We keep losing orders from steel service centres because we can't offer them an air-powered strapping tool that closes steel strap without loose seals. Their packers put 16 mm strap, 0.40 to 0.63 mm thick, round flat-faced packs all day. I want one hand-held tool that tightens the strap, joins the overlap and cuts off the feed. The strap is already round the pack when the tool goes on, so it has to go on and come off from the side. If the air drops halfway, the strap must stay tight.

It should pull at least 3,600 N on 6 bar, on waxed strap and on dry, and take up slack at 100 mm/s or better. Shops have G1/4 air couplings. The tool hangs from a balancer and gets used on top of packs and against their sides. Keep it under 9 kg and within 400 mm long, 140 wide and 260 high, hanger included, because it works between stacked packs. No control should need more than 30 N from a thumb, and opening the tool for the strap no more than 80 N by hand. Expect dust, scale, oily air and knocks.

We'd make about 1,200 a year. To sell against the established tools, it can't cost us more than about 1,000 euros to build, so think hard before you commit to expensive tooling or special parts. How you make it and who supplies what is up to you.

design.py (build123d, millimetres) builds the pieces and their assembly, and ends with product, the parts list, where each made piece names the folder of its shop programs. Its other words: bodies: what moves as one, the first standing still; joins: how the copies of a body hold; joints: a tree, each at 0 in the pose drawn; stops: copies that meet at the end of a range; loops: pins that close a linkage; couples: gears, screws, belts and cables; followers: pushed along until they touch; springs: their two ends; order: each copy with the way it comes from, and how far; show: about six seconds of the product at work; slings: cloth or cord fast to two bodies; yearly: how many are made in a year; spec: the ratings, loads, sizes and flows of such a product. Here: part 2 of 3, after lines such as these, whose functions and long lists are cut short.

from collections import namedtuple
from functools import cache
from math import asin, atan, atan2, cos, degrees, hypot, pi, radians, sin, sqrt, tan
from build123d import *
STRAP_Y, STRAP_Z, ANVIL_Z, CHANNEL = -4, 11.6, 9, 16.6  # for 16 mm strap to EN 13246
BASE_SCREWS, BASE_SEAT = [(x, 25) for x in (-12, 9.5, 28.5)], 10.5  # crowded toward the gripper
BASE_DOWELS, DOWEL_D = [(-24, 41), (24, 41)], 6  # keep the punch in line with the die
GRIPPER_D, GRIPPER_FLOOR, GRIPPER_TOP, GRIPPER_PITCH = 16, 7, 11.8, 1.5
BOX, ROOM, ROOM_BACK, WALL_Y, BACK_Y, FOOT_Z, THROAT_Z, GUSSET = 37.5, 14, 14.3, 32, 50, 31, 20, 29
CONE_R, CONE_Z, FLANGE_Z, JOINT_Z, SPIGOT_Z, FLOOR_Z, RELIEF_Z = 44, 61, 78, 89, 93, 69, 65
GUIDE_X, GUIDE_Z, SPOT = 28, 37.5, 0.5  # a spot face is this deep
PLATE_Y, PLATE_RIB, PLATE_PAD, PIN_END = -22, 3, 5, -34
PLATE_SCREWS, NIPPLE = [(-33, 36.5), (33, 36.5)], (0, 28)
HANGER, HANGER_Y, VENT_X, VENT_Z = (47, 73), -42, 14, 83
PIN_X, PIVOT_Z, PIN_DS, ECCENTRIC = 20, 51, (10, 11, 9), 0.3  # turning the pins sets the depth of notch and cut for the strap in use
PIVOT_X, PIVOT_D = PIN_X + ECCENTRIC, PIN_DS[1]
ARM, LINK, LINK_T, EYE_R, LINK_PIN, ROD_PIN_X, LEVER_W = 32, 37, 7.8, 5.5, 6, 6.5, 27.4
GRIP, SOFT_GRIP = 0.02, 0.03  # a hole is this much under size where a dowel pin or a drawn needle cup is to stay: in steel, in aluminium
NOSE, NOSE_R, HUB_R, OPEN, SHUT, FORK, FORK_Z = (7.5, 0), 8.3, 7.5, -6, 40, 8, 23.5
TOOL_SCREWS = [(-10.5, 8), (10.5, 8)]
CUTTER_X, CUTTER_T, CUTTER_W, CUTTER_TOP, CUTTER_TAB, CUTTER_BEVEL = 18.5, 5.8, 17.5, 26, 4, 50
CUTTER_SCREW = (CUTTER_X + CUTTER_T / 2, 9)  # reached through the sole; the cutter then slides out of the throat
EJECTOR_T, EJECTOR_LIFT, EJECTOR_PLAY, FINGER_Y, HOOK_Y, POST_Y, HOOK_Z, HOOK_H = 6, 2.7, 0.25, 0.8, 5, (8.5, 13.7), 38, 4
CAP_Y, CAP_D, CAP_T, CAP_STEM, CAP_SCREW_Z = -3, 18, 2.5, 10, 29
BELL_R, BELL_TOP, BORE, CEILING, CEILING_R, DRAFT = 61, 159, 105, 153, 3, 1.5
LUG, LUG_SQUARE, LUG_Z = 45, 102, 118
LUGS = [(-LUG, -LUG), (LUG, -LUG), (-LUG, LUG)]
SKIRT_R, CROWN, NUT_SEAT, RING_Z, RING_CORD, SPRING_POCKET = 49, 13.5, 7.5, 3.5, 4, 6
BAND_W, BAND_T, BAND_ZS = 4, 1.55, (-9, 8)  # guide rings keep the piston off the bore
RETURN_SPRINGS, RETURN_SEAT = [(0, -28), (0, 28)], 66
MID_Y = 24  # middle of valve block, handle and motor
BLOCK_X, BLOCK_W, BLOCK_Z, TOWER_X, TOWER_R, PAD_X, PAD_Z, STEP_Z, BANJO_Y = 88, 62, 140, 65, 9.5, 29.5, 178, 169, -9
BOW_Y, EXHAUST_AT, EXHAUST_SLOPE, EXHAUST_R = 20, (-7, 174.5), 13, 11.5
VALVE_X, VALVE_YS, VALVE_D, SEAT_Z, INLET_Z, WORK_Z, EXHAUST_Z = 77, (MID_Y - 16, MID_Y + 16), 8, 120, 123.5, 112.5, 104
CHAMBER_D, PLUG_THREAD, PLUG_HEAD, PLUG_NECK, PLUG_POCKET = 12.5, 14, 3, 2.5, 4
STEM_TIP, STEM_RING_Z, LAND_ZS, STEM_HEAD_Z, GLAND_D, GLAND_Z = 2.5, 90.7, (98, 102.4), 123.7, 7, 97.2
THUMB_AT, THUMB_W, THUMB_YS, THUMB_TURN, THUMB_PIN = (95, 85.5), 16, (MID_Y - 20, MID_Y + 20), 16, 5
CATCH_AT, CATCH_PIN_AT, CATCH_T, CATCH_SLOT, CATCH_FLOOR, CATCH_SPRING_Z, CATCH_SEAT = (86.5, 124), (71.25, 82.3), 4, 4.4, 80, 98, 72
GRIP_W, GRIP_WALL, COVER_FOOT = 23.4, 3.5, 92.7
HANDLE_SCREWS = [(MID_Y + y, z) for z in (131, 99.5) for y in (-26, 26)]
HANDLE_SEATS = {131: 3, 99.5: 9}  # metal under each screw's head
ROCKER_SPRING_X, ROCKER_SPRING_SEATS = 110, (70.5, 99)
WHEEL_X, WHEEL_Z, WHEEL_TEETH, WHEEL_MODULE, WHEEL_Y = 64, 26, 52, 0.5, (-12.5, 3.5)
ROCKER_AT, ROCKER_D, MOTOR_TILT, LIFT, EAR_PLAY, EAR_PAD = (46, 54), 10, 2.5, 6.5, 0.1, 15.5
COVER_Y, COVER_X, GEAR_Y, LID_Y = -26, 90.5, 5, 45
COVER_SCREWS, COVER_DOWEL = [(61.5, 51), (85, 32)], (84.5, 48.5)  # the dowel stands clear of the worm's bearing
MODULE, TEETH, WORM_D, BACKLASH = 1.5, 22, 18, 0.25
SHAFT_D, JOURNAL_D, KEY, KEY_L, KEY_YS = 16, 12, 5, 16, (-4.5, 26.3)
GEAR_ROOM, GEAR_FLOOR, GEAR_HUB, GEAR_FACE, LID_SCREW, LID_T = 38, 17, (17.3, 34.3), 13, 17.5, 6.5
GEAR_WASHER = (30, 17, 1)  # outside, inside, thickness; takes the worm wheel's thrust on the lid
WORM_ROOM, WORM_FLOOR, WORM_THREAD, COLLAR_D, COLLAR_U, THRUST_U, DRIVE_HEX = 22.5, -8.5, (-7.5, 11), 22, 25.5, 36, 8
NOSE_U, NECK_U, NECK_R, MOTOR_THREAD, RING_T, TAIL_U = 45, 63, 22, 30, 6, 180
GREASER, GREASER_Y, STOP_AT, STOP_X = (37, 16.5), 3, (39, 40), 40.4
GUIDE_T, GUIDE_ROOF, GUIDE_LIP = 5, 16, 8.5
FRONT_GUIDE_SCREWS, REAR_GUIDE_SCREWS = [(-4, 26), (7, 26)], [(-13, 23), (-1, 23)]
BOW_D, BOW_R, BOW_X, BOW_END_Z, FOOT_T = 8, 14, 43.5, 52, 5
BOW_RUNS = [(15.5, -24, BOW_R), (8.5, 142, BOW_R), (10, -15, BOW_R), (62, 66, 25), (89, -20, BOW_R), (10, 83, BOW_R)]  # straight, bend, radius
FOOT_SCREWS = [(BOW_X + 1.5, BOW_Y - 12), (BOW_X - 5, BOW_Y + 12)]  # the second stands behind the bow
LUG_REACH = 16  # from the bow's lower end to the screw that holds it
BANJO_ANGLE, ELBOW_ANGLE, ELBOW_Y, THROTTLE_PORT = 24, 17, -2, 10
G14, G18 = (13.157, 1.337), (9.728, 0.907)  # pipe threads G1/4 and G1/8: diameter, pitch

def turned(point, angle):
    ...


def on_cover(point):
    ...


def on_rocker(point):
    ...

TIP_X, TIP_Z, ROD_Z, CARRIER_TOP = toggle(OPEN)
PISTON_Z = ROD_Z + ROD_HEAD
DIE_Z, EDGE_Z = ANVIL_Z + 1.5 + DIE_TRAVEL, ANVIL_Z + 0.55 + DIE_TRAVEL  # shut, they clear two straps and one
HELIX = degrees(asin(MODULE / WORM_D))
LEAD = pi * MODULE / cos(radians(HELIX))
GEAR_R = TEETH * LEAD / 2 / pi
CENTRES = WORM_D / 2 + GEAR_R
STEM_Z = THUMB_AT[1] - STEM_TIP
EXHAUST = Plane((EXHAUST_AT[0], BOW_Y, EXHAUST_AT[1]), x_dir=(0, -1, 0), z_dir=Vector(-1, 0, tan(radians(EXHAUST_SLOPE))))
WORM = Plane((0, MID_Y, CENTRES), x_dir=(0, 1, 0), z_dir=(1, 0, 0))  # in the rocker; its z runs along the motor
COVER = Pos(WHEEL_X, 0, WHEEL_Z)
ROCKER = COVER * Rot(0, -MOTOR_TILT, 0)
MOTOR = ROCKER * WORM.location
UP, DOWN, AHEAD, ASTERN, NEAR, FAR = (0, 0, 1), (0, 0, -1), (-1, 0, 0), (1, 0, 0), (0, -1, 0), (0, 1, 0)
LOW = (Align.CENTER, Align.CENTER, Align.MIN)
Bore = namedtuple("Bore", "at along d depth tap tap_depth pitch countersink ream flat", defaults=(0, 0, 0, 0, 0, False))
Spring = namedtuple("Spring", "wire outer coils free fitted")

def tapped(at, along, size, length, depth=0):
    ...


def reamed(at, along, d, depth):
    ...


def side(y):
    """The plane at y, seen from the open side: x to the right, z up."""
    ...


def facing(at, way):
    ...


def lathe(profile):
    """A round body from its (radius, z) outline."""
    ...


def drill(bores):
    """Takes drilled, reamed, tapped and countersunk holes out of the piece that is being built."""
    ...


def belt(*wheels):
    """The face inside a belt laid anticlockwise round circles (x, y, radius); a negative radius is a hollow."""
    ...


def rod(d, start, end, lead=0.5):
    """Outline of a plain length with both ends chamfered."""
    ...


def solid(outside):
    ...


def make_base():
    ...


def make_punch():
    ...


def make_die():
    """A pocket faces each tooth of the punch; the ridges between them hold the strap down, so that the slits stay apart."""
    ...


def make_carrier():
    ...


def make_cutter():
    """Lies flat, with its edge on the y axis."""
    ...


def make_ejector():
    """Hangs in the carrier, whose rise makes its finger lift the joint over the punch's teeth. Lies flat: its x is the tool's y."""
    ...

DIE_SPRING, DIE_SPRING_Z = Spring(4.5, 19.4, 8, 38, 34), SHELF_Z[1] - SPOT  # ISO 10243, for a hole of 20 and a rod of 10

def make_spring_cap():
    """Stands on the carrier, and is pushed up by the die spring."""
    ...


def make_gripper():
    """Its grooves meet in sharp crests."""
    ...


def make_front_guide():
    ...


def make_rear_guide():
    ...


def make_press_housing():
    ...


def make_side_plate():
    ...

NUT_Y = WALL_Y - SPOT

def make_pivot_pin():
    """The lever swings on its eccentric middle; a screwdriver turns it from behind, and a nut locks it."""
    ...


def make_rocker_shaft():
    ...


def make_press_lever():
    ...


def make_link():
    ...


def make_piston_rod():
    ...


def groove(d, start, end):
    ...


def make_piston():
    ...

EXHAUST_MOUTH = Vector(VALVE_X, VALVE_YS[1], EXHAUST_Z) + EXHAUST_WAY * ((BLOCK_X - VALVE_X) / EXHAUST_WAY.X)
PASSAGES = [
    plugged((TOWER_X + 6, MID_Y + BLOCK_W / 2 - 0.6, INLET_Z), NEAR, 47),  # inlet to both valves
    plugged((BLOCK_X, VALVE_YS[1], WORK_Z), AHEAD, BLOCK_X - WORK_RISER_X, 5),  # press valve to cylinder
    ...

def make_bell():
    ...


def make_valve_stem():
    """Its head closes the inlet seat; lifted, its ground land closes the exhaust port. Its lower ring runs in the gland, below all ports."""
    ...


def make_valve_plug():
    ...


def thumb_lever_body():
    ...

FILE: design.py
THUMB_HOLES = [reamed((0, -THUMB_W / 2, 0), FAR, THUMB_PIN, THUMB_W + 2)]


def make_thumb_lever():
    with BuildPart() as lever:
        add(thumb_lever_body())
        drill(THUMB_HOLES)
    return lever.part

LEVER_SPAN = THUMB_YS[1] - THUMB_YS[0] + THUMB_W + 0.2
LEVER_PIN = [*rod(9, -2, 0, 0.4), (THUMB_PIN / 2 - 0.025, 0), (THUMB_PIN / 2 - 0.025, LEVER_SPAN + 2), (THUMB_PIN / 2 - 0.5, LEVER_SPAN + 2.5)]
CLIP_GROOVE = (4, LEVER_SPAN, LEVER_SPAN + 0.8)  # for DIN 6799 4


def make_lever_pin():
    with BuildPart() as pin:
        add(solid(LEVER_PIN))
        groove(*CLIP_GROOVE)
    return pin.part


CATCH_TOE = (CATCH_PIN_AT[0] - CATCH_AT[0], CATCH_PIN_AT[1] - CATCH_AT[1])
CATCH_HOLES = [Bore((0, 0, CATCH_T), DOWN, 3.1, CATCH_T + 1), reamed((*CATCH_TOE, CATCH_T), DOWN, 3 - GRIP, CATCH_T + 2)]


def make_catch():
    with BuildPart() as catch:
        with BuildSketch() as outline:
            back, sole = BLOCK_X - CATCH_AT[0], CATCH_TOE[1] - 3.5
            Polygon((CATCH_TOE[0] - 4, sole), (back, sole), (back, -6), (4, -3), (4, 3), (0, 7), (0, 30), (-4, 30), (-4, -6), (-2.5, -9),
                    (-2.5, sole + 7), (CATCH_TOE[0] - 4, sole + 7), align=None)
            fillet(outline.vertices(), 1)
        extrude(amount=CATCH_T)
        drill(CATCH_HOLES)
    return catch.part


APRON = Plane(Pos(185, MID_Y + 21.5, 70.5) * Rot(0, -9.5, 0) * Rot(121, 0, 0))


def handle_channel():
    with BuildPart() as channel:  # the grip is hollow from below
        with BuildSketch(side(MID_Y)):
            Polygon((104, 60), (222, 60), (220, 102.5), (130, 97), (105, 97), align=None)
        extrude(amount=GRIP_W / 2 - GRIP_WALL + 0.8, both=True)
        fillet(channel.faces().sort_by(Axis.Z)[-2:].edges().filter_by(lambda e: abs(e.center().Y - MID_Y) > 1 and e.center().Z > 90), 7.5)
        with BuildSketch(Plane.XY.offset(60)):
            with Locations((160, MID_Y)):
                Rectangle(140, GRIP_W - 2 * GRIP_WALL + 1.5)
        extrude(amount=50, taper=DRAFT, mode=Mode.INTERSECT)
    return channel.part


@cache
def handle_body(stock=0.0):
    with BuildPart() as grip:
        with BuildSketch(side(MID_Y)):
            add(belt((BLOCK_X + 2, 60, 0), (235, 60, 0), (235, 107, 0), (126, 126.5, -26), (BLOCK_X + 2, 136, 0)))
        extrude(amount=GRIP_W / 2, both=True)
        fillet(grip.edges().filter_by(lambda e: abs(e.center().Y - MID_Y) > 1 and e.center().Z > 95 and 91 < e.center().X < 234), 11)
        with BuildSketch(side(MID_Y)) as outline:  # the underside arches over the motor's lock ring
            Polygon((BLOCK_X + 2.1, 80.7), (103, 80.7), (119, 86.5), (132, 87.3), (135, 79), (225, 97.7), (223, 140), (BLOCK_X + 2.1, 140), align=None)
            fillet(outline.vertices(), 2)
        extrude(amount=GRIP_W / 2 + 1, both=True, taper=2, mode=Mode.INTERSECT)
    with BuildPart() as cover:
        with BuildSketch(side(MID_Y)) as outline:
            Polygon((BLOCK_X - 2, COVER_FOOT - 0.3), (102.4, COVER_FOOT - 0.3), (94.5, BLOCK_Z - 1), (BLOCK_X - 2, BLOCK_Z - 1), align=None)
            fillet(outline.vertices().sort_by(Axis.X)[-2], 3)
        extrude(amount=BLOCK_W / 2, both=True, taper=1)
    with BuildPart() as handle:
        add([grip.part, cover.part])
        with BuildSketch(APRON):  # the far wall runs down beside the motor
            add(belt((-37, 5, 8), (30, 11, 14), (37, 22.5, 5), (-44, 27, 0)))
        extrude(amount=-GRIP_WALL, taper=8)
        add(handle_channel(), mode=Mode.SUBTRACT)
        if not stock:
            split(bisect_by=Plane.YZ.offset(BLOCK_X))
    return handle.part


HANDLE_FACE_HOLES = [Bore((BLOCK_X, y, z), ASTERN, 4.5, 15) for y, z in HANDLE_SCREWS]
HANDLE_BACK_HOLES = [Bore((BLOCK_X + HANDLE_SEATS[z] + 7, y, z), AHEAD, 7.5, 7, flat=True) for y, z in HANDLE_SCREWS]
HANDLE_UNDER_HOLES = [Bore((ROCKER_SPRING_X, MID_Y, 90), UP, 9, ROCKER_SPRING_SEATS[1] - 90, flat=True)]
HANDLE_JIG_HOLES = [reamed((THUMB_AT[0], MID_Y - GRIP_W / 2, THUMB_AT[1]), FAR, THUMB_PIN, GRIP_W + 2)]
CATCH_POCKET = (20, 5, 3)  # length, width, depth


def make_handle():
    with BuildPart() as handle:
        add(handle_body())
        with BuildSketch(Plane.YZ.offset(BLOCK_X)):
            with Locations((MID_Y, CATCH_AT[1])):
                SlotOverall(*CATCH_POCKET[:2], rotation=90)
        extrude(amount=CATCH_POCKET[2], mode=Mode.SUBTRACT)
        drill(HANDLE_FACE_HOLES + HANDLE_BACK_HOLES + HANDLE_UNDER_HOLES + HANDLE_JIG_HOLES)
    return handle.part


def bow_runs():
    """All runs of the bow; the last two bring it level into its hole in the press housing."""
    at, heading = Vector(BOW_X, PAD_Z), 90
    for feed, bend, radius in BOW_RUNS:
        at += Vector(turned((feed, 0), heading)) + Vector(turned((2 * radius * sin(radians(abs(bend) / 2)), 0), heading + bend / 2))
        heading += bend
    last = 360 - heading
    drop = (at.Y - BOW_END_Z - BOW_R * (1 - cos(radians(last)))) / sin(radians(last))
    return [*BOW_RUNS, (drop, last, BOW_R), (-BOX + 6 - at.X - drop * cos(radians(last)) - BOW_R * sin(radians(last)), 0, 0)]


def make_bow():
    """Lies flat, and starts in its foot."""
    with BuildPart() as bow:
        with BuildLine():
            at, way = Vector(0, 0), Vector(0, 1)
            for feed, bend, radius in bow_runs():
                at = Line(at, at + way * feed) @ 1
                if bend:
                    end = at + way.rotate(Axis.Z, bend / 2) * (2 * radius * sin(radians(abs(bend) / 2)))
                    TangentArc(at, end, tangent=way)
                    at, way = end, way.rotate(Axis.Z, bend)
        with BuildSketch(Plane.XZ):
            Circle(BOW_D / 2)
        sweep()
    return bow.part


def make_bow_foot():
    with BuildPart() as foot:
        with BuildSketch() as outline:
            Polygon((-7, -13), (-3, -20), (8, -20), (8, 20), (-7, 20), (-11, 15), (-11, 8), align=None)
            fillet(outline.vertices(), 1.5)
            Circle(BOW_D / 2 + 0.1, mode=Mode.SUBTRACT)
            with Locations(*[(x - BOW_X, y - BOW_Y) for x, y in FOOT_SCREWS]):
                Circle(2.75, mode=Mode.SUBTRACT)
        extrude(amount=FOOT_T)
    return foot.part


def make_bow_lug():
    with BuildPart() as lug:  # welded on the bow's lower end and screwed to the press housing
        with BuildSketch():
            add(belt((0, 0, 8), (LUG_REACH, 0, 7)))
            Circle(BOW_D / 2 + 0.1, mode=Mode.SUBTRACT)
            with Locations((LUG_REACH, 0)):
                Circle(2.75, mode=Mode.SUBTRACT)
        extrude(amount=FOOT_T)
    return lug.part


# ---------------------------------------------------------------- rocker

@cache
def gear_housing_body(stock=0.0):
    with BuildPart() as housing:
        ear, front = on_rocker(ROCKER_AT), GEAR_Y - stock
        for depth in (MID_Y - 13, MID_Y - LID_Y - stock):  # gear box
            with BuildSketch(side(MID_Y)):
                add(belt((-18, -18, 5), (22, -18, 5), (27, 41, 0), (-7, 35.5, 5.5), (ear[0] - 1, ear[1] + 0.5, 5.5)))
            extrude(amount=depth, taper=DRAFT)
        with BuildSketch(side(MID_Y)):  # face for the wheel cover
            add(belt((0, 0, 14.5), (21, -9, 5.5), (23.5, 31, 3), (*ear, 8.3)))
        extrude(amount=MID_Y - front, taper=DRAFT)
        with BuildSketch(side(MID_Y)):  # lug
            Polygon((4, 30), (19, 30), (15.5, 47), (6.5, 47), align=None)
        extrude(amount=MID_Y - 8, taper=DRAFT)
        with BuildSketch(side(MID_Y)) as web:  # web under the neck
            Polygon((24, -14), (38, -14), (44, -4), (58, 4), (58, 12), (24, 12), align=None)
            fillet(web.vertices(), 3)
        extrude(amount=7, both=True, taper=3)
        with BuildSketch(side(MID_Y)):  # pad for the grease screw
            add(belt((*GREASER, 6), (GREASER[0] + 6, 26, 0), (29, 26, 0), (29, GREASER[1] - 6, 0)))
        extrude(amount=MID_Y - GREASER_Y, taper=DRAFT)
        with BuildSketch(side(MID_Y)):
            with Locations((49, CENTRES - 1)):
                Circle(8)
        extrude(amount=MID_Y - 2.5, taper=3)
        add(solid([(14, 22), (18.5, 25), (20, 33), (NECK_R, NECK_U), (NECK_R - 0.5, NECK_U + stock)][:4 + bool(stock)]).moved(WORM.location))
    return housing.part


def on_neck(u):
    return tuple(WORM.from_local_coords((0, 0, u)))


def in_rocker(point, y):
    u, w = on_rocker(point)
    return u, y, w


LID_SCREWS = [(u * LID_SCREW, w * LID_SCREW) for u in (-1, 1) for w in (-1, 1)]
GEAR_FRONT_HOLES = [
    Bore(in_rocker(ROCKER_AT, GEAR_Y), FAR, 11.8, 10.8, ream=12, flat=True),
    Bore(in_rocker(COVER_DOWEL, GEAR_Y), FAR, 5.8, 6.8, ream=6 - GRIP, flat=True),
    tapped(in_rocker(COVER_SCREWS[0], GEAR_Y), FAR, 5, 10), tapped(in_rocker(COVER_SCREWS[1], GEAR_Y), FAR, 5, 10),
    tapped((GREASER[0], GREASER_Y, GREASER[1]), FAR, 4, 8, 14)]
GEAR_REAR_HOLES = [
    reamed((0, GEAR_FLOOR, 0), NEAR, 22 - SOFT_GRIP, GEAR_FLOOR - GEAR_Y + 2),  # for HN1612
    *[tapped((u, LID_Y, w), NEAR, 4, 7.2) for u, w in LID_SCREWS]]
GEAR_NECK_HOLES = [
    Bore(on_neck(NECK_U), AHEAD, 28.5, NECK_U - THRUST_U + 0.5, MOTOR_THREAD, NECK_U - NOSE_U + 2.5, 1.5, flat=True),
    Bore(on_neck(NECK_U), AHEAD, WORM_ROOM, NECK_U - WORM_FLOOR, flat=True),
    Bore(on_neck(WORM_FLOOR), AHEAD, 11.8, 9.5, ream=12 - SOFT_GRIP, flat=True)]  # for HK0808
COLLAR_SEAT = Bore(on_neck(NECK_U), AHEAD, 28 - SOFT_GRIP, NECK_U - COLLAR_U, flat=True)  # for HK2210
SPRING_U, SPRING_W = on_rocker((ROCKER_SPRING_X, ROCKER_SPRING_SEATS[0]))
GEAR_TOP_HOLES = [Bore((SPRING_U, MID_Y, SPRING_W + 4), DOWN, 9, 4.15, flat=True)]


def make_gear_housing():
    with BuildPart() as housing:
        add(gear_housing_body())
        with Locations(side(GEAR_FLOOR)):
            Cylinder(GEAR_ROOM / 2, LID_Y, align=(Align.CENTER, Align.CENTER, Align.MAX), mode=Mode.SUBTRACT)
        drill(GEAR_FRONT_HOLES + GEAR_REAR_HOLES + GEAR_NECK_HOLES + GEAR_TOP_HOLES + [COLLAR_SEAT])
    return housing.part


LID_SPIGOT, LID_BORE_DEPTH = LID_Y - GEAR_HUB[1] - GEAR_WASHER[2] - 0.3, 13

LID_HOLES = [
    Bore((0, 0, LID_SPIGOT), DOWN, 17.8, LID_BORE_DEPTH, ream=18 - SOFT_GRIP, flat=True),  # for HN1212
    *[Bore((u, w, 0), DOWN, 4.5, LID_T + 1) for u, w in LID_SCREWS]]

def make_gear_lid():
    with BuildPart() as lid:
        with BuildSketch():
            RectangleRounded(44, 44, 4.5)
        extrude(amount=-LID_T)
        Cylinder(GEAR_ROOM / 2 - 0.02, LID_SPIGOT, align=LOW)
        drill(LID_HOLES)
    return lid.part


def wheel_cover_body(stock=0.0):
    outline = belt(*[(*on_cover((x, z)), r) for x, z, r in [
        (52, 18, 3), (COVER_X - 4, 18, 4), (COVER_X - 2, 58.5, 2), (56, 63.5, -3), (*ROCKER_AT, 8.5), (38.5, 43, -3), (44.5, 26, 3)]])
    with BuildPart() as cover:
        with BuildSketch(side(COVER_Y)):
            add(outline)
        extrude(amount=COVER_Y + ROOM + EAR_PLAY - stock)
        with BuildSketch(side(-ROOM - 1)):  # hood over the feed wheel
            add(outline)
            Circle(17.5, mode=Mode.SUBTRACT)
            with Locations(on_cover((57, 0))):
                Rectangle(40, 200, align=(Align.MAX, Align.CENTER), mode=Mode.SUBTRACT)
        extrude(amount=-ROOM - 1 - GEAR_Y - stock)
        with BuildSketch(side(COVER_Y)):
            with Locations(on_cover(ROCKER_AT)):
                Circle(8.4)
        extrude(amount=0.8)
    return cover.part


def in_cover(point, y):
    x, z = on_cover(point)
    return x, y, z


COVER_INNER_HOLES = [
    reamed((0, -ROOM, 0), NEAR, 18 - GRIP, 14),  # for HN1212
    reamed(in_cover(ROCKER_AT, -ROOM), NEAR, 12, 15),
    reamed(in_cover(COVER_DOWEL, GEAR_Y), NEAR, 6.02, 33),
    *[Bore(in_cover(at, GEAR_Y), NEAR, 5.5, 32) for at in COVER_SCREWS]]
COVER_SEAT = GEAR_Y + 7.5 - 35  # under the heads of the M5x35 screws
COVER_FACE_HOLES = [Bore(in_cover(at, COVER_Y), FAR, 9, COVER_SEAT - COVER_Y, flat=True) for at in COVER_SCREWS]
COVER_JIG_HOLES = [tapped(in_cover((COVER_X, z), y), AHEAD, 4, 6.2) for y, z in REAR_GUIDE_SCREWS]


def make_wheel_cover():
    with BuildPart() as cover:
        add(wheel_cover_body())
        drill(COVER_INNER_HOLES + COVER_FACE_HOLES + COVER_JIG_HOLES)
    return cover.part


KEYWAY_TO, KEY_FLOOR = SHAFT_D / 2 + 2.3, SHAFT_D / 2 - 3  # DIN 6885, 5 x 5
SHOULDERS, SHAFT_END = (-ROOM + 0.1, GEAR_HUB[1] + GEAR_WASHER[2] + 0.2), 48
WHEEL_SHAFT = [(JOURNAL_D / 2 - 0.5, COVER_Y), (JOURNAL_D / 2, COVER_Y + 0.5), (JOURNAL_D / 2, SHOULDERS[0]), *rod(SHAFT_D, *SHOULDERS, 0.4),
               (JOURNAL_D / 2, SHOULDERS[1]), (JOURNAL_D / 2, SHAFT_END - 0.5), (JOURNAL_D / 2 - 0.5, SHAFT_END)]


def make_wheel_shaft():
    with BuildPart() as shaft:
        add(solid(WHEEL_SHAFT))
        for way in (-1, 1):  # two keys for each wheel
            with BuildSketch(Plane.YZ.offset(way * KEY_FLOOR)):
                with Locations(*[(0, y) for y in KEY_YS]):
                    SlotOverall(KEY_L, KEY, rotation=90)
            extrude(amount=way * KEY, mode=Mode.SUBTRACT)
    return shaft.part


HUB_BORE, KEYWAY = SHAFT_D + 0.02, KEY + 0.06


def keyed_bore():
    with BuildSketch() as bore:
        Circle(HUB_BORE / 2)
        Rectangle(2 * KEYWAY_TO, KEYWAY)
    return bore.sketch


def gear(module, teeth, pressure, backlash, helix=0.0, addendum=1.0, shift=0.0):
    """Section of an involute gear, with a tooth on the x axis; shift: how far the cutter is drawn back."""
    r, alpha = module * teeth / 2 / cos(radians(helix)), radians(pressure)
    base, root, tip = r * cos(alpha), r - 1.25 * module + shift, r + addendum * module

    def flank(radius, way):
        roll = sqrt(max(radius / base, 1) ** 2 - 1)
        return turned((radius, 0), way * degrees(pi / 2 / teeth + (shift * tan(alpha) - backlash / 2) / r + tan(alpha) - alpha - roll + atan(roll)))

    edges = []
    for k in range(teeth):
        a, b, c, d, e, f = [turned(flank(radius, way), 360 * k / teeth) for way in (-1, 1) for radius in (root, (root + tip) / 2, tip)[::-way]]
        edges += [Edge.make_three_point_arc(a, b, c), Edge.make_line(c, d), Edge.make_three_point_arc(d, e, f),
                  Edge.make_line(f, turned(a, 360 / teeth))]
    return Face(Wire(edges))


WHEEL_PRESSURE, WHEEL_SHIFT, WHEEL_THINNING = 25, 1, 0.16  # shifted and thinned until the teeth come to sharp edges, which bite the strap


def make_feed_wheel():
    with BuildPart() as wheel:
        with BuildSketch():
            add(gear(WHEEL_MODULE, WHEEL_TEETH, WHEEL_PRESSURE, WHEEL_THINNING, addendum=1 + WHEEL_SHIFT, shift=WHEEL_SHIFT * WHEEL_MODULE))
            add(keyed_bore(), mode=Mode.SUBTRACT)
        extrude(amount=WHEEL_Y[1] - WHEEL_Y[0])
    return wheel.part


GEAR_HUB_D, HOB_R = 26, WORM_D / 2 + 2  # a hob larger than the worm crowns the flanks


def make_worm_wheel():
    """A gear maker's wheel, whose throated teeth wrap round the worm. z is measured from the worm's axis."""
    with BuildPart() as wheel:
        for z in [GEAR_FACE * k / 4 for k in range(-2, 3)]:
            with BuildSketch(Plane.XY.offset(z)):
                section = gear(MODULE, TEETH, 20, BACKLASH, HELIX, 1.3, HOB_R - sqrt(HOB_R ** 2 - z ** 2))
                add(section, rotation=degrees(z * tan(radians(HELIX)) / GEAR_R))
        loft()
        Torus(CENTRES, WORM_D / 2 - MODULE, mode=Mode.SUBTRACT)
        with Locations((0, 0, GEAR_HUB[0] - MID_Y)):
            Cylinder(GEAR_HUB_D / 2, GEAR_HUB[1] - GEAR_HUB[0], align=LOW)
        with BuildSketch():
            add(keyed_bore())
        extrude(amount=GEAR_FACE, both=True, mode=Mode.SUBTRACT)
    return wheel.part


WORM_TIP, WORM_ROOT, WORM_END = WORM_D / 2 + MODULE, WORM_D / 2 - 1.25 * MODULE, NOSE_U - 0.5
WORM_GAP = LEAD / 2 - 2.5 * MODULE * tan(radians(20))  # width of the groove's floor
WORM_BLANK = [(3.5, WORM_FLOOR - 8.5), (4, WORM_FLOOR - 8), (4, WORM_FLOOR + 0.2), (7, WORM_FLOOR + 0.2), (7, WORM_THREAD[0]), (WORM_TIP, WORM_THREAD[0]),
              (WORM_TIP, COLLAR_U), (COLLAR_D / 2, COLLAR_U + 0.8), (COLLAR_D / 2, THRUST_U),
              (7.505, THRUST_U), (7.505, WORM_END - 0.5), (7, WORM_END)]  # seats for HK0808, HK2210 and 51102
WORM_NECK, CENTRE_HOLE = (14, WORM_THREAD[1], COLLAR_U), 2
WORM_HOLES, SOCKET, SOCKET_DEPTH = [Bore((0, 0, WORM_END), DOWN, DRIVE_HEX, 14)], DRIVE_HEX + 0.1, 11


def make_worm():
    flare = (WORM_TIP + 0.3 - WORM_ROOT) * tan(radians(20))
    with BuildPart() as turn:
        with BuildSketch(Plane.XZ):
            Polygon((WORM_ROOT, -WORM_GAP / 2), (WORM_TIP + 0.3, -WORM_GAP / 2 - flare), (WORM_TIP + 0.3, WORM_GAP / 2 + flare), (WORM_ROOT, WORM_GAP / 2), align=None)
        sweep(path=Edge.make_helix(LEAD, LEAD, WORM_D / 2), is_frenet=True)
    with BuildPart() as worm:
        add(solid(WORM_BLANK))
        groove(*WORM_NECK)
        for k in range(-3, 3):
            add(turn.part.moved(Pos(0, 0, k * LEAD)), mode=Mode.SUBTRACT)
        drill(WORM_HOLES)
        with Locations((0, 0, WORM_BLANK[0][1])):  # centre hole
            Cone(CENTRE_HOLE * tan(radians(30)), 0, CENTRE_HOLE, align=LOW, mode=Mode.SUBTRACT)
        with BuildSketch(Plane.XY.offset(WORM_END)):
            RegularPolygon(SOCKET / 2, 6, major_radius=False)
        extrude(amount=-SOCKET_DEPTH, mode=Mode.SUBTRACT)
    return worm.part


LOCK_RING, RING_NOTCH = rod(2 * NECK_R, 0, RING_T, 0.8), (6, 2.5)


def make_lock_ring():
    with BuildPart() as ring:
        add(solid(LOCK_RING))
        Cylinder(MOTOR_THREAD / 2, 4 * RING_T, mode=Mode.SUBTRACT)
        with BuildSketch():  # for a hook spanner
            with PolarLocations(NECK_R, 2):
                Rectangle(2 * RING_NOTCH[1], RING_NOTCH[0])
        extrude(amount=RING_T, mode=Mode.SUBTRACT)
    return ring.part


# ---------------------------------------------------------------- springs

RETURN_SPRING = Spring(2.5, 20, 12, 88, PISTON_Z + SPRING_POCKET - RETURN_SEAT)
VALVE_SPRING = Spring(0.7, 8, 4, 16, BLOCK_Z - PLUG_POCKET - STEM_HEAD_Z)
CATCH_SPRING = Spring(0.5, 4, 9, 15, CATCH_AT[0] - 2.5 - CATCH_SEAT)
ROCKER_SPRING = Spring(1.2, 8.5, 11, 37, ROCKER_SPRING_SEATS[1] - ROCKER_SPRING_SEATS[0])


def tube(outer, inner, length):
    return lathe([(inner / 2, 0), (outer / 2, 0), (outer / 2, length), (inner / 2, length)])


def make_spring(s):  # the room that the coils take
    return tube(s.outer, s.outer - 2 * s.wire, s.fitted)


# ---------------------------------------------------------------- bought parts

def hexagon(flats, start, end, mode=Mode.ADD):
    add(Solid.extrude(Face(Wire.make_polygon([(*turned((flats / sqrt(3), 0), 60 * k), start) for k in range(6)])), (0, 0, end - start)), mode=mode)


@cache
def make_cap_screw(d, length):
    head, key = {3: (5.5, 2.5), 4: (7, 3), 5: (8.5, 4), 10: (16, 8)}[d]
    with BuildPart() as screw:
        add(solid([(0.38 * d, -length), (d / 2, 0.12 * d - length), (d / 2, 0), (head / 2, 0), (head / 2, 0.9 * d), (head / 2 - 0.08 * d, d)]))
        hexagon(key, 0.45 * d, d, Mode.SUBTRACT)
    return screw.part


@cache
def make_flat_screw(d, length):
    with BuildPart() as screw:
        add(solid([(0.4 * d, -length), (d / 2, 0.1 * d - length), (d / 2, -0.62 * d), (1.12 * d, 0)]))
        hexagon({3: 2, 4: 2.5}[d], -0.44 * d, 0, Mode.SUBTRACT)
    return screw.part


@cache
def make_set_screw(d, length):
    with BuildPart() as screw:
        add(solid([(0.4 * d, -length), (d / 2, 0.1 * d - length), (d / 2, 0)]))
        hexagon(d / 2, -0.39 * min(length, d), 0, Mode.SUBTRACT)
    return screw.part


def make_lock_nut():
    with BuildPart() as nut:
        hexagon(16, 0, 8.4)
        add(solid([(7.5, 8.4), (7.5, 10.3), (6.4, 11.4)]))
        Cylinder(5, 30, mode=Mode.SUBTRACT)
    return nut.part


@cache
def make_thin_nut(d):
    with BuildPart() as nut:
        hexagon({6: 10, 8: 13}[d], 0, d / 2)
        Cylinder(d / 2, 2 * d, mode=Mode.SUBTRACT)
    return nut.part


def make_clip():
    with BuildPart() as clip:
        add(tube(9, 4, 0.7))
        Box(5, 3.4, 2, align=(Align.MIN, Align.CENTER, Align.CENTER), mode=Mode.SUBTRACT)
    return clip.part


@cache
def make_o_ring(bore, cord):
    with BuildPart() as ring:
        Torus((bore + cord) / 2, cord / 2)
    return ring.part


@cache
def make_guide_ring():
    with BuildPart() as ring:
        add(tube(BORE - 0.06, BORE - 2 * BAND_T, BAND_W))
        Box(3, BORE, BAND_W, align=(Align.CENTER, Align.MIN, Align.MIN), mode=Mode.SUBTRACT)
    return ring.part


@cache
def make_dowel(d, length):
    return solid(rod(d + 0.01, 0, length, 0.08 * d))


def make_key():
    with BuildPart() as key:
        with BuildSketch():
            SlotOverall(KEY_L, KEY)
        extrude(amount=KEY)
    return key.part


@cache
def make_needle_cup(bore, outer, width):
    lip, race = bore / 2 + 0.3, outer / 2 - 0.7
    return lathe([(lip, 0), *rod(outer, 0, width), (lip, width), (lip, width - 1), (race, width - 1), (race, 1), (lip, 1)])


@cache
def make_needles(bore, outer, width):
    return lathe([(bore / 2, 1.1), (outer / 2 - 0.72, 1.1), (outer / 2 - 0.72, width - 1.1), (bore / 2, width - 1.1)])


def make_thrust_race():
    """Shaft washer and ball cage of a 51102."""
    return lathe([(7.5, 0), (14, 0), (14, 2.7), (13.2, 2.7), (13.2, 6.3), (8.3, 6.3), (8.3, 2.7), (7.5, 2.7)])


def make_nipple():
    with BuildPart() as nipple:
        add(solid([(3, -5), (3, 0)]))
        hexagon(7, 0, 2.5)
        add(solid([(0.6, -5), (0.6, 0.5), (2.4, 2.5)]), mode=Mode.SUBTRACT)
    return nipple.part


def make_air_plug():
    with BuildPart() as plug:
        add(solid([(G14[0] / 2, -9), (G14[0] / 2, 2), (5, 2), (5, 15), (3.2, 16.5), (3.2, 19), (5, 20), (5, 21), (3.5, 22.5), (3.5, 30)]))
        hexagon(15, 2, 9)
        Cylinder(2.5, 80, mode=Mode.SUBTRACT)
    return plug.part


def make_silencer():
    with BuildPart() as fitting:
        add(solid([(G18[0] / 2, -6), (G18[0] / 2, WASHER_T), (6.4, WASHER_T), (6.4, 3), (5.5, 3), (5.5, 11)]))
        hexagon(13, 4, 9)
        Cylinder(3, 40, mode=Mode.SUBTRACT)
    return fitting.part


def make_silencer_element():
    return lathe([(3, 11), (6, 11), (5.8, 22.5), (4.8, 23.5), (0, 23.5), (0, 20.5), (3, 20.5)])


def make_motor():
    with BuildPart() as motor:
        add(solid([(MOTOR_THREAD / 2, NOSE_U), (MOTOR_THREAD / 2, 71), (15.5, 71), (15.5, 78), (15.1, 78.3), (15.5, 78.6), (15.5, 106), (16.8, 106.5),
                   (16.8, 121), (15, 121), (15, 175), (16, 175), (16, 177.5)]))
        with Locations(*[(0, y, 85) for y in (-16.5, 16.5)]):  # spanner flats
            Box(20, 4, 9, mode=Mode.SUBTRACT)
        add(solid([(5.02, NOSE_U), (5.02, NOSE_U + 8), (6.5, NOSE_U + 8), (6.5, NOSE_U + 12.1)]), mode=Mode.SUBTRACT)
        add(solid([(G18[0] / 2, TAIL_U - 9), (G18[0] / 2, TAIL_U)]), mode=Mode.SUBTRACT)
    return motor.part


def make_motor_sleeve():
    with BuildPart() as sleeve:
        with BuildSketch(Plane.XY.offset(121)):
            Circle(17)
            with PolarLocations(17.3, 18):
                Circle(1.1, mode=Mode.SUBTRACT)
            Circle(15, mode=Mode.SUBTRACT)
        extrude(amount=54)
    return sleeve.part


def make_motor_cap():
    return lathe([(G18[0] / 2, 177.5), (15, 177.5), (15, TAIL_U - 1), (14, TAIL_U), (G18[0] / 2, TAIL_U)])


def make_motor_shaft():
    with BuildPart() as shaft:
        add(solid([(5, NOSE_U - 0.3), (5, NOSE_U + 8.05), (6.45, NOSE_U + 8.05), (6.45, NOSE_U + 12)]))
        hexagon(DRIVE_HEX, NOSE_U - 10.5, NOSE_U)
        add(tube(12, 8.9, 10.2).moved(Pos(0, 0, NOSE_U - 10.5)), mode=Mode.SUBTRACT)
    return shaft.part


PORT_REACH = 12  # from the throttle's axis to the face of its side port


def make_throttle():
    with BuildPart() as throttle:
        add(solid([(G18[0] / 2, -6.5), (G18[0] / 2, 19.5), (4, 19.5), (4, 25), (2.8, 25), (2.8, 27.5), (2, 28.3)]))
        with BuildSketch(Plane.XY.offset(WASHER_T)):
            RectangleRounded(16.5, 16.5, 3.5)
        extrude(amount=19.5 - 2 * WASHER_T)
        hexagon(15, 19.5, 22.5)
        hexagon(10, 22.5, 25)
        port = facing((0, 0, THROTTLE_PORT), AHEAD)
        add(solid([(7.5, 0), (7.5, PORT_REACH)]).moved(port))
        add(solid([(2.5, 0), (2.5, PORT_REACH - 7.5), (G18[0] / 2, PORT_REACH - 7.5), (G18[0] / 2, PORT_REACH)]).moved(port), mode=Mode.SUBTRACT)
        add(solid([(2.6, -6.5), (2.6, THROTTLE_PORT + 3)]), mode=Mode.SUBTRACT)
    return throttle.part


ELBOW_LEG, ELBOW_SEAT, ELBOW_END, BANJO_END, TAIL_L = MID_Y - ELBOW_Y - PORT_REACH, 27.5, 33, 12, 8


def hose_tail(start):
    """The threaded end of a fitting, and the spigot for an 8 x 6 hose."""
    return [(5, start - 4), (5, start), (3.05, start), (3.05, start + TAIL_L - 1), (2.6, start + TAIL_L)]


def make_elbow():
    """Its thread points to -z, its leg to +x."""
    with BuildPart() as elbow:
        leg = facing((0, 0, ELBOW_LEG), ASTERN)
        add(solid([(G18[0] / 2, -5.5), (G18[0] / 2, 0), (5.8, 0), (5.8, ELBOW_LEG)]))
        with Locations((0, 0, ELBOW_LEG)):
            Sphere(6.3)
        add(solid([(5.9, 0), (5.9, 9), (7, 11), (7, 17), (7.8, 17), (7.8, ELBOW_SEAT), (5, ELBOW_SEAT), *hose_tail(ELBOW_END)]).moved(leg))
        add([solid([(2.4, -5.5), (2.4, ELBOW_LEG + 2.3)]), solid([(2.1, 0), (2.1, ELBOW_END + TAIL_L)]).moved(leg)], mode=Mode.SUBTRACT)
    return elbow.part


BANJO_L, WASHER_T = 15, 1.5


def make_banjo():
    with BuildPart() as banjo:
        leg = facing((0, 0, BANJO_L / 2), ASTERN)
        add(solid(rod(16.5, 0, BANJO_L)))
        add(solid([(5, 0), *hose_tail(BANJO_END + 2)]).moved(leg))
        add(solid([(G18[0] / 2, 0), (G18[0] / 2, 3), (6.5, 3), (6.5, BANJO_L - 3), (G18[0] / 2, BANJO_L - 3), (G18[0] / 2, BANJO_L)]), mode=Mode.SUBTRACT)
        add(solid([(2.1, 0), (2.1, BANJO_END + 2 + TAIL_L)]).moved(leg), mode=Mode.SUBTRACT)
    return banjo.part


def make_banjo_bolt():
    with BuildPart() as bolt:
        hexagon(15, BANJO_L + WASHER_T, BANJO_L + 4.5)
        Cylinder(8.2, 2 * BANJO_L, align=LOW, mode=Mode.INTERSECT)
        add(solid([(G18[0] / 2, -7.5), (G18[0] / 2, BANJO_L + WASHER_T)]))
        add(solid([(2.5, -7.5), (2.5, BANJO_L - 4)]), mode=Mode.SUBTRACT)
        with Locations((0, 0, BANJO_L / 2)):
            Cylinder(2.2, 20, rotation=(0, 90, 0), mode=Mode.SUBTRACT)
    return bolt.part


def make_hose_nut():
    """Its origin lies at the hose's end."""
    with BuildPart() as nut:
        hexagon(13, -4, 2)
        add(solid([(6, 2), (6.4, 3), (6.4, 8), (5.4, 9)]))
        add(solid([(5, -4), (5, 0.5), (4, 0.5), (4, 9)]), mode=Mode.SUBTRACT)
    return nut.part


BANJO = Plane((VALVE_X, BANJO_Y + 1 - WASHER_T, WORK_Z), x_dir=(sin(radians(BANJO_ANGLE)), 0, -cos(radians(BANJO_ANGLE))), z_dir=NEAR).location
THROTTLE = MOTOR * Pos(0, 0, TAIL_U)
ELBOW = Plane((THROTTLE * Pos(-PORT_REACH, 0, THROTTLE_PORT)).position, x_dir=(-cos(radians(ELBOW_ANGLE)), 0, -sin(radians(ELBOW_ANGLE))), z_dir=NEAR).location
HOSE_ENDS = [BANJO * facing((BANJO_END + 2, 0, BANJO_L / 2), ASTERN), ELBOW * facing((ELBOW_END, 0, ELBOW_LEG), ASTERN)]


def make_hose():
    start, end = [Plane(at) for at in HOSE_ENDS]
    with BuildPart() as hose:
        with BuildLine():
            a, b = start.origin + start.z_dir * 10, end.origin + end.z_dir * 10
            Line(start.origin, a)
            Bezier(a, a + start.z_dir * 54, b + end.z_dir * 60, b)
            Line(b, end.origin)
        with BuildSketch(start):
            Circle(4)
            Circle(3, mode=Mode.SUBTRACT)
        sweep()
    return hose.part


def along_y(x, y, z, way=FAR):
    """Place of a round piece whose z runs across the tool, with its x pointing up."""
    return Plane((x, y, z), x_dir=UP, z_dir=way).location


LINK_ANGLE = degrees(atan2(ROD_Z - TIP_Z, TIP_X - ROD_PIN_X))
BOTH = [Rot(0, 0, 180), Rot(0, 0, 0)]
PLUGS = {size: [facing(Vector(b.at) + Vector(b.along) * (1 if b.at == tuple(EXHAUST_MOUTH) else 0.3), -Vector(b.along)) for b in PASSAGES if b.tap == size] for size in (5, 6)}

if __name__ == "__main__":
    press_lever, link, thumb_lever, stem, valve_plug = make_press_lever(), make_link(), make_thumb_lever(), make_valve_stem(), make_valve_plug()
    pivot_pin, key, hose_nut = make_pivot_pin(), make_key(), make_hose_nut()
    assembly = Compound(children=[
        Pos() * make_press_housing(),  # Press housing-1
        Pos() * make_base(),  # Base plate-1
        Pos() * make_side_plate(),  # Side plate-1
        Pos() * make_bell(),  # Bell-1
        Pos() * make_handle(),  # Handle-1
        Pos() * make_punch(),  # Punch-1
        Pos() * make_die(),  # Die-1
        Pos() * make_carrier(),  # Die carrier-1

        Plane((CUTTER_X, STRAP_Y, EDGE_Z), x_dir=UP, z_dir=ASTERN).location * make_cutter(),  # Cutter-1
        Plane.YZ.offset(-EJECTOR_T / 2).location * make_ejector(),  # Ejector-1
        Pos(0, CAP_Y, CARRIER_TOP) * make_spring_cap(),  # Spring cap-1
        Pos(WHEEL_X, STRAP_Y, GRIPPER_FLOOR) * make_gripper(),  # Gripper-1
        Plane((-BOX, 0, 0), x_dir=NEAR, z_dir=AHEAD).location * make_front_guide(),  # Front guide-1
        Plane.YZ.offset(COVER_X).location * make_rear_guide(),  # Rear guide-1
        *[Plane((s * PIN_X, PIN_END, PIVOT_Z), x_dir=(s, 0, 0), z_dir=FAR).location * pivot_pin for s in (-1, 1)],  # Pivot pin
        *[along_y(x, NUT_Y, PIVOT_Z) * make_thin_nut(8) for x in (-PIN_X, PIN_X)],  # Pivot nut
        *[turn * Pos(PIVOT_X, 0, PIVOT_Z) * Rot(0, OPEN, 0) * press_lever for turn in BOTH],  # Press lever
        *[turn * Pos((TIP_X + ROD_PIN_X) / 2, 0, (TIP_Z + ROD_Z) / 2) * Rot(90, 0, -LINK_ANGLE) * link for turn in BOTH],  # Link
        *[along_y(x, -12, TIP_Z) * make_dowel(LINK_PIN, 24) for x in (-TIP_X, TIP_X)],  # Lever dowel
        *[along_y(x, -10, ROD_Z) * make_dowel(LINK_PIN, 20) for x in (-ROD_PIN_X, ROD_PIN_X)],  # Rod dowel
        Pos(0, 0, ROD_Z) * make_piston_rod(),  # Piston rod-1
        Pos(0, 0, PISTON_Z) * make_piston(),  # Piston-1
        Pos(0, 0, PISTON_Z + RING_Z) * make_o_ring(98, RING_CORD),  # Piston O-ring-1
        *[Pos(0, 0, PISTON_Z + z) * make_guide_ring() for z in BAND_ZS],  # Guide ring
        Pos(0, 0, PISTON_Z + 0.6) * make_o_ring(10, 1.5),  # Rod O-ring-1
        Pos(0, 0, PISTON_Z + NUT_SEAT) * make_lock_nut(),  # Piston nut-1
        *[Pos(x, y, RETURN_SEAT) * make_spring(RETURN_SPRING) for x, y in RETURN_SPRINGS],  # Return spring
        Pos(0, CAP_Y, DIE_SPRING_Z) * make_spring(DIE_SPRING),  # Die spring-1
        *[Pos(VALVE_X, y, STEM_Z) * stem for y in VALVE_YS],  # Valve stem
        *[Pos(VALVE_X, y, SEAT_Z + 0.85) * make_o_ring(7, 2) for y in VALVE_YS],  # Seat O-ring
        *[Pos(VALVE_X, y, STEM_RING_Z) * make_o_ring(4.5, 1.5) for y in VALVE_YS],  # Stem O-ring
        *[Pos(VALVE_X, y, STEM_HEAD_Z) * make_spring(VALVE_SPRING) for y in VALVE_YS],  # Valve spring
        *[Pos(VALVE_X, y, BLOCK_Z) * Rot(0, 0, 20) * valve_plug for y in VALVE_YS],  # Valve plug
        *[Pos(VALVE_X, y, BLOCK_Z - PLUG_HEAD - PLUG_NECK / 2) * make_o_ring(12, 1.8) for y in VALVE_YS],  # Plug O-ring
        Pos(THUMB_AT[0], THUMB_YS[0], THUMB_AT[1]) * thumb_lever,  # Tension lever-1
        Pos(THUMB_AT[0], THUMB_YS[1], THUMB_AT[1]) * thumb_lever,  # Sealing lever-1
        along_y(THUMB_AT[0], MID_Y - LEVER_SPAN / 2, THUMB_AT[1]) * make_lever_pin(),  # Lever pin-1
        along_y(THUMB_AT[0], MID_Y + LEVER_SPAN / 2 + 0.05, THUMB_AT[1]) * make_clip(),  # Pin clip-1
        Pos(CATCH_AT[0], MID_Y + CATCH_T / 2, CATCH_AT[1]) * Rot(90, 0, 0) * make_catch(),  # Catch-1
        along_y(CATCH_AT[0], MID_Y - 6, CATCH_AT[1]) * make_dowel(3, 12),  # Catch pivot-1
        along_y(CATCH_PIN_AT[0], MID_Y - 15, CATCH_PIN_AT[1]) * make_dowel(3, 30),  # Catch pin-1
        facing((CATCH_SEAT, MID_Y, CATCH_SPRING_Z), ASTERN) * make_spring(CATCH_SPRING),  # Catch spring-1
        Pos(BOW_X, BOW_Y, PAD_Z) * Rot(90, 0, 0) * make_bow(),  # Bow-1
        Pos(BOW_X, BOW_Y, PAD_Z) * make_bow_foot(),  # Bow foot-1
        Plane((-BOX, BOW_Y, BOW_END_Z), x_dir=FAR, z_dir=AHEAD).location * make_bow_lug(),  # Bow lug-1
        along_y(ROCKER_AT[0], COVER_Y, ROCKER_AT[1]) * make_rocker_shaft(),  # Rocker shaft-1
        ROCKER * make_gear_housing(),  # Gear housing-1
        ROCKER * Pos(0, LID_Y, 0) * Rot(90, 0, 0) * make_gear_lid(),  # Gear lid-1
        COVER * make_wheel_cover(),  # Wheel cover-1
        ROCKER * along_y(0, 0, 0) * make_wheel_shaft(),  # Wheel shaft-1
        ROCKER * along_y(0, WHEEL_Y[0], 0) * make_feed_wheel(),  # Feed wheel-1
        *[COVER * along_y(0, y, 0) * tube(24, SHAFT_D, 1.6) for y in (WHEEL_Y[0] - 1.6, WHEEL_Y[1] - 0.05)],  # Felt ring
        ROCKER * along_y(0, MID_Y, 0) * make_worm_wheel(),  # Worm wheel-1
        COVER * along_y(0, LID_Y - LID_SPIGOT - GEAR_WASHER[2], 0) * tube(*GEAR_WASHER),  # Gear washer-1
        *[ROCKER * Rot(0, turn, 0) * Pos(0, y, KEY_FLOOR) * Rot(0, 0, 90) * key for y in KEY_YS for turn in (0, 180)],  # Key
        MOTOR * Rot(0, 0, -90) * make_worm(),  # Worm-1
        MOTOR * Pos(0, 0, NECK_U) * make_lock_ring(),  # Lock ring-1
        Pos(ROCKER_SPRING_X, MID_Y, ROCKER_SPRING_SEATS[0]) * make_spring(ROCKER_SPRING),  # Rocker spring-1
        *[along_y(ROCKER_AT[0], y, ROCKER_AT[1]) * tube(12.03, ROCKER_D, 10) for y in (COVER_Y + 0.2, GEAR_Y + 0.1)],  # Rocker bush
        COVER * along_y(0, GEAR_Y, 0) * make_needle_cup(SHAFT_D, 22, 12),  # Main bearing cup-1
        COVER * along_y(0, GEAR_Y, 0) * make_needles(SHAFT_D, 22, 12),  # Main bearing needles-1
        *[COVER * along_y(0, y, 0) * make_needle_cup(12, 18, 12) for y in (COVER_Y - EAR_PLAY, SHOULDERS[1] + 0.2)],  # End bearing cup
        *[COVER * along_y(0, y, 0) * make_needles(12, 18, 12) for y in (COVER_Y - EAR_PLAY, SHOULDERS[1] + 0.2)],  # End bearing needles
        MOTOR * Pos(0, 0, WORM_FLOOR - 8.2) * make_needle_cup(8, 12, 8),  # Worm bearing cup-1
        MOTOR * Pos(0, 0, WORM_FLOOR - 8.2) * make_needles(8, 12, 8),  # Worm bearing needles-1
        MOTOR * Pos(0, 0, COLLAR_U) * make_needle_cup(COLLAR_D, 28, 10),  # Collar bearing cup-1
        MOTOR * Pos(0, 0, COLLAR_U) * make_needles(COLLAR_D, 28, 10),  # Collar bearing needles-1
        MOTOR * Pos(0, 0, THRUST_U) * make_thrust_race(),  # Thrust bearing race-1
        MOTOR * Pos(0, 0, THRUST_U + 6.3) * tube(28, 16, 2.7),  # Thrust bearing washer-1
        MOTOR * make_motor(),  # Air motor-1
        MOTOR * make_motor_sleeve(),  # Motor sleeve-1
        MOTOR * make_motor_cap(),  # Motor cap-1
        MOTOR * Rot(0, 0, -90) * make_motor_shaft(),  # Motor shaft-1
        THROTTLE * make_throttle(),  # Throttle-1
        *[THROTTLE * Pos(0, 0, z) * tube(16, G18[0], WASHER_T) for z in (0, 19.5 - WASHER_T)],  # Throttle washer
        ELBOW * make_elbow(),  # Elbow-1
        ELBOW * facing((ELBOW_SEAT, 0, ELBOW_LEG), ASTERN) * tube(16, 10.05, WASHER_T),  # Elbow washer-1
        BANJO * make_banjo(),  # Banjo-1
        BANJO * make_banjo_bolt(),  # Banjo bolt-1
        *[BANJO * Pos(0, 0, z) * tube(14, 10, WASHER_T) for z in (-WASHER_T, BANJO_L)],  # Banjo washer
        *[at * hose_nut for at in HOSE_ENDS],  # Hose nut
        Pos() * make_hose(),  # Hose-1
        Pos(TOWER_X, MID_Y, PAD_Z) * make_air_plug(),  # Air plug-1
        Pos(TOWER_X, MID_Y, PAD_Z) * tube(17, 13.3, 2),  # Plug washer-1
        EXHAUST.location * tube(16, 10, WASHER_T),  # Silencer washer-1
        EXHAUST.location * make_silencer(),  # Silencer-1
        EXHAUST.location * make_silencer_element(),  # Silencer element-1
        along_y(NIPPLE[0], PLATE_Y - PLATE_RIB, NIPPLE[1], NEAR) * make_nipple(),  # Grease nipple-1
        along_y(COVER_DOWEL[0], GEAR_Y + 6 - 24, COVER_DOWEL[1]) * make_dowel(6, 24),  # Cover dowel-1
        *[facing((x, y, BASE_SEAT), DOWN) * make_cap_screw(10, 25) for x, y in BASE_SCREWS],  # Base screw
        *[Pos(x, y, THROAT_Z - 10) * make_dowel(DOWEL_D, 20) for x, y in BASE_DOWELS],  # Base dowel
        *[Pos(x, y, ANVIL_Z - 0.14) * make_flat_screw(3, 8) for x, y in TOOL_SCREWS],  # Punch screw
        *[facing((x, y, DIE_Z + 3.4), DOWN) * make_cap_screw(3, 10) for x, y in TOOL_SCREWS],  # Die screw
        facing((*CUTTER_SCREW, CUTTER_TOP - CUTTER_TAB), DOWN) * make_cap_screw(3, 10),  # Cutter screw-1
        facing((0, CAP_Y, CAP_SCREW_Z), DOWN) * make_cap_screw(4, 25),  # Carrier screw-1
        *[along_y(x, PLATE_Y, z, NEAR) * make_cap_screw(5, 20) for x, z in PLATE_SCREWS],  # Plate screw
        *[Pos(x, y, LUG_Z) * make_cap_screw(5, 40) for x, y in LUGS],  # Bell screw
        facing((LUG, LUG, FLANGE_Z + SPOT), DOWN) * make_cap_screw(5, 20),  # Flange screw-1
        along_y(HANGER[0], HANGER_Y, HANGER[1], NEAR) * make_cap_screw(5, 8),  # Hanger screw-1
        *[Pos(x, y, PAD_Z + FOOT_T) * make_cap_screw(5, 12) for x, y in FOOT_SCREWS],  # Foot screw
        facing((-BOX - FOOT_T, BOW_Y + LUG_REACH, BOW_END_Z), AHEAD) * make_cap_screw(5, 12),  # Lug screw-1
        *[facing((BLOCK_X + HANDLE_SEATS[z], y, z), ASTERN) * make_cap_screw(4, 10) for y, z in HANDLE_SCREWS[:2]],  # Upper handle screw
        *[facing((BLOCK_X + HANDLE_SEATS[z], y, z), ASTERN) * make_cap_screw(4, 16) for y, z in HANDLE_SCREWS[2:]],  # Lower handle screw
        *[along_y(x, COVER_SEAT, z, NEAR) * make_cap_screw(5, 35) for x, z in COVER_SCREWS],  # Cover screw
        *[ROCKER * along_y(u, LID_Y + LID_T, w) * make_cap_screw(4, 12) for u, w in LID_SCREWS],  # Lid screw
        ROCKER * along_y(GREASER[0], GREASER_Y, GREASER[1], NEAR) * make_cap_screw(4, 6),  # Grease screw-1
        *[facing((-BOX - GUIDE_T + 0.12, y, z), AHEAD) * make_flat_screw(4, 10) for y, z in FRONT_GUIDE_SCREWS],  # Guide screw
        *[facing((COVER_X + GUIDE_T - 0.12, y, z), ASTERN) * make_flat_screw(4, 10) for y, z in REAR_GUIDE_SCREWS],  # Guide screw
        facing((STOP_X - 20, *STOP_AT), AHEAD) * make_set_screw(6, 20),  # Stop screw-1
        Plane((GUSSET, *STOP_AT), x_dir=FAR, z_dir=AHEAD).location * make_thin_nut(6),  # Stop nut-1
        *[at * make_set_screw(6, 4) for at in PLUGS[6]],  # Passage plug M6
        *[at * make_set_screw(5, 4) for at in PLUGS[5]],  # Passage plug M5
    ])


def copies(name, count):
    return [f"{name}-{k + 1}" for k in range(count)]


def made(folder, material, finish, **more):
    return {"folder": folder, "material": material, "finish": finish, **more}


def bought(name, material, finish, *threads, **more):
    return {"bought": name, "material": material, "finish": finish, **({"threads": list(threads)} if threads else {}), **more}


def thread(male, size, start, end):
    return {"male": male, "d": size[0], "pitch": size[1], "from": list(start), "to": list(end)}


def axial(male, size, start, end):
    return thread(male, size, (0, 0, start), (0, 0, end))


def put(names, way=None, travel=0, **more):
    return {"put": [names] if isinstance(names, str) else names, **({"from": list(way), "travel": travel} if way else {}), **more}


def group(name, *steps):
    return {"group": name, "steps": list(steps)}


def hinge(name, on, moves, at, axis, **more):
    return {"name": name, "type": "hinge", "on": on, "moves": moves, "at": list(at), "axis": list(axis), **more}


def slide(name, moves, at, axis, **more):
    return {"name": name, "type": "slide", "on": "frame", "moves": moves, "at": list(at), "axis": list(axis), **more}


def spring(copy, seat, body, way, s, base="frame"):
    return {"copy": copy, "from": [base, list(seat)], "to": [body, list(Vector(seat) + Vector(way) * s.fitted)]}


ALU, CAST_STEEL, CRMO, CASE, O1, FREE = "aluminium A356", "cast steel", "alloy steel 42CrMo4", "case-hardening steel 16MnCr5", "tool steel O1", "free-cutting steel 11SMnPb30"
SILVER, BLACK, BLUE, BRASS = "#b9c0c6 paint", "blackened steel", "#1668c0 paint", "nickel-plated brass"
AIR_MOTOR = "geared vane air motor 6 bar, 360 W, 1800 rpm free, 7.6 Nm stall, nose M30x1.5, inlet G1/8"
BANJO_FITTING, SILENCER = "banjo fitting G1/8 with M10x1 tail for 8 x 6 hose", "sintered silencer G1/8"
THROTTLE_VALVE = "angle throttle valve G1/8 with lock nut"
HN16, HN12 = [f"full-complement drawn cup needle roller bearing HN, {size}" for size in ("16 x 22 x 12", "12 x 18 x 12")]
HK8, HK22 = [f"drawn cup needle roller bearing HK, DIN 618, {size}" for size in ("8 x 12 x 8", "22 x 28 x 10")]
THRUST = "axial ball bearing DIN 711, 15 x 28 x 9"
AXIS = tuple(Plane(MOTOR).z_dir)
M30, M14, M10 = (MOTOR_THREAD, 1.5), (PLUG_THREAD, 1.5), (10, 1)
SCREWS = {  # cap screws are class 12.9; the base screws are tightened to 80 N m; the hanger screw only closes the thread for a second hanger
    "Base screw": "ISO4762 M10x25", "Punch screw": "ISO10642 M3x8", "Guide screw": "ISO10642 M4x10", "Die screw": "ISO4762 M3x10",
    "Cutter screw": "ISO4762 M3x10", "Carrier screw": "ISO4762 M4x25", "Lug screw": "ISO4762 M5x12",
    "Plate screw": "ISO4762 M5x20", "Bell screw": "ISO4762 M5x40", "Flange screw": "ISO4762 M5x20",
    "Hanger screw": "ISO4762 M5x8", "Foot screw": "ISO4762 M5x12", "Upper handle screw": "ISO4762 M4x10", "Lower handle screw": "ISO4762 M4x16",
    "Cover screw": "ISO4762 M5x35", "Lid screw": "ISO4762 M4x12", "Grease screw": "ISO4762 M4x6", "Stop screw": "ISO4026 M6x20",
    "Passage plug M6": "ISO4026 M6x4", "Passage plug M5": "ISO4026 M5x4",
    "Piston nut": "ISO7040 M10", "Stop nut": "ISO4035 M6", "Pivot nut": "ISO4035 M8", "Pin clip": "DIN6799 4"}
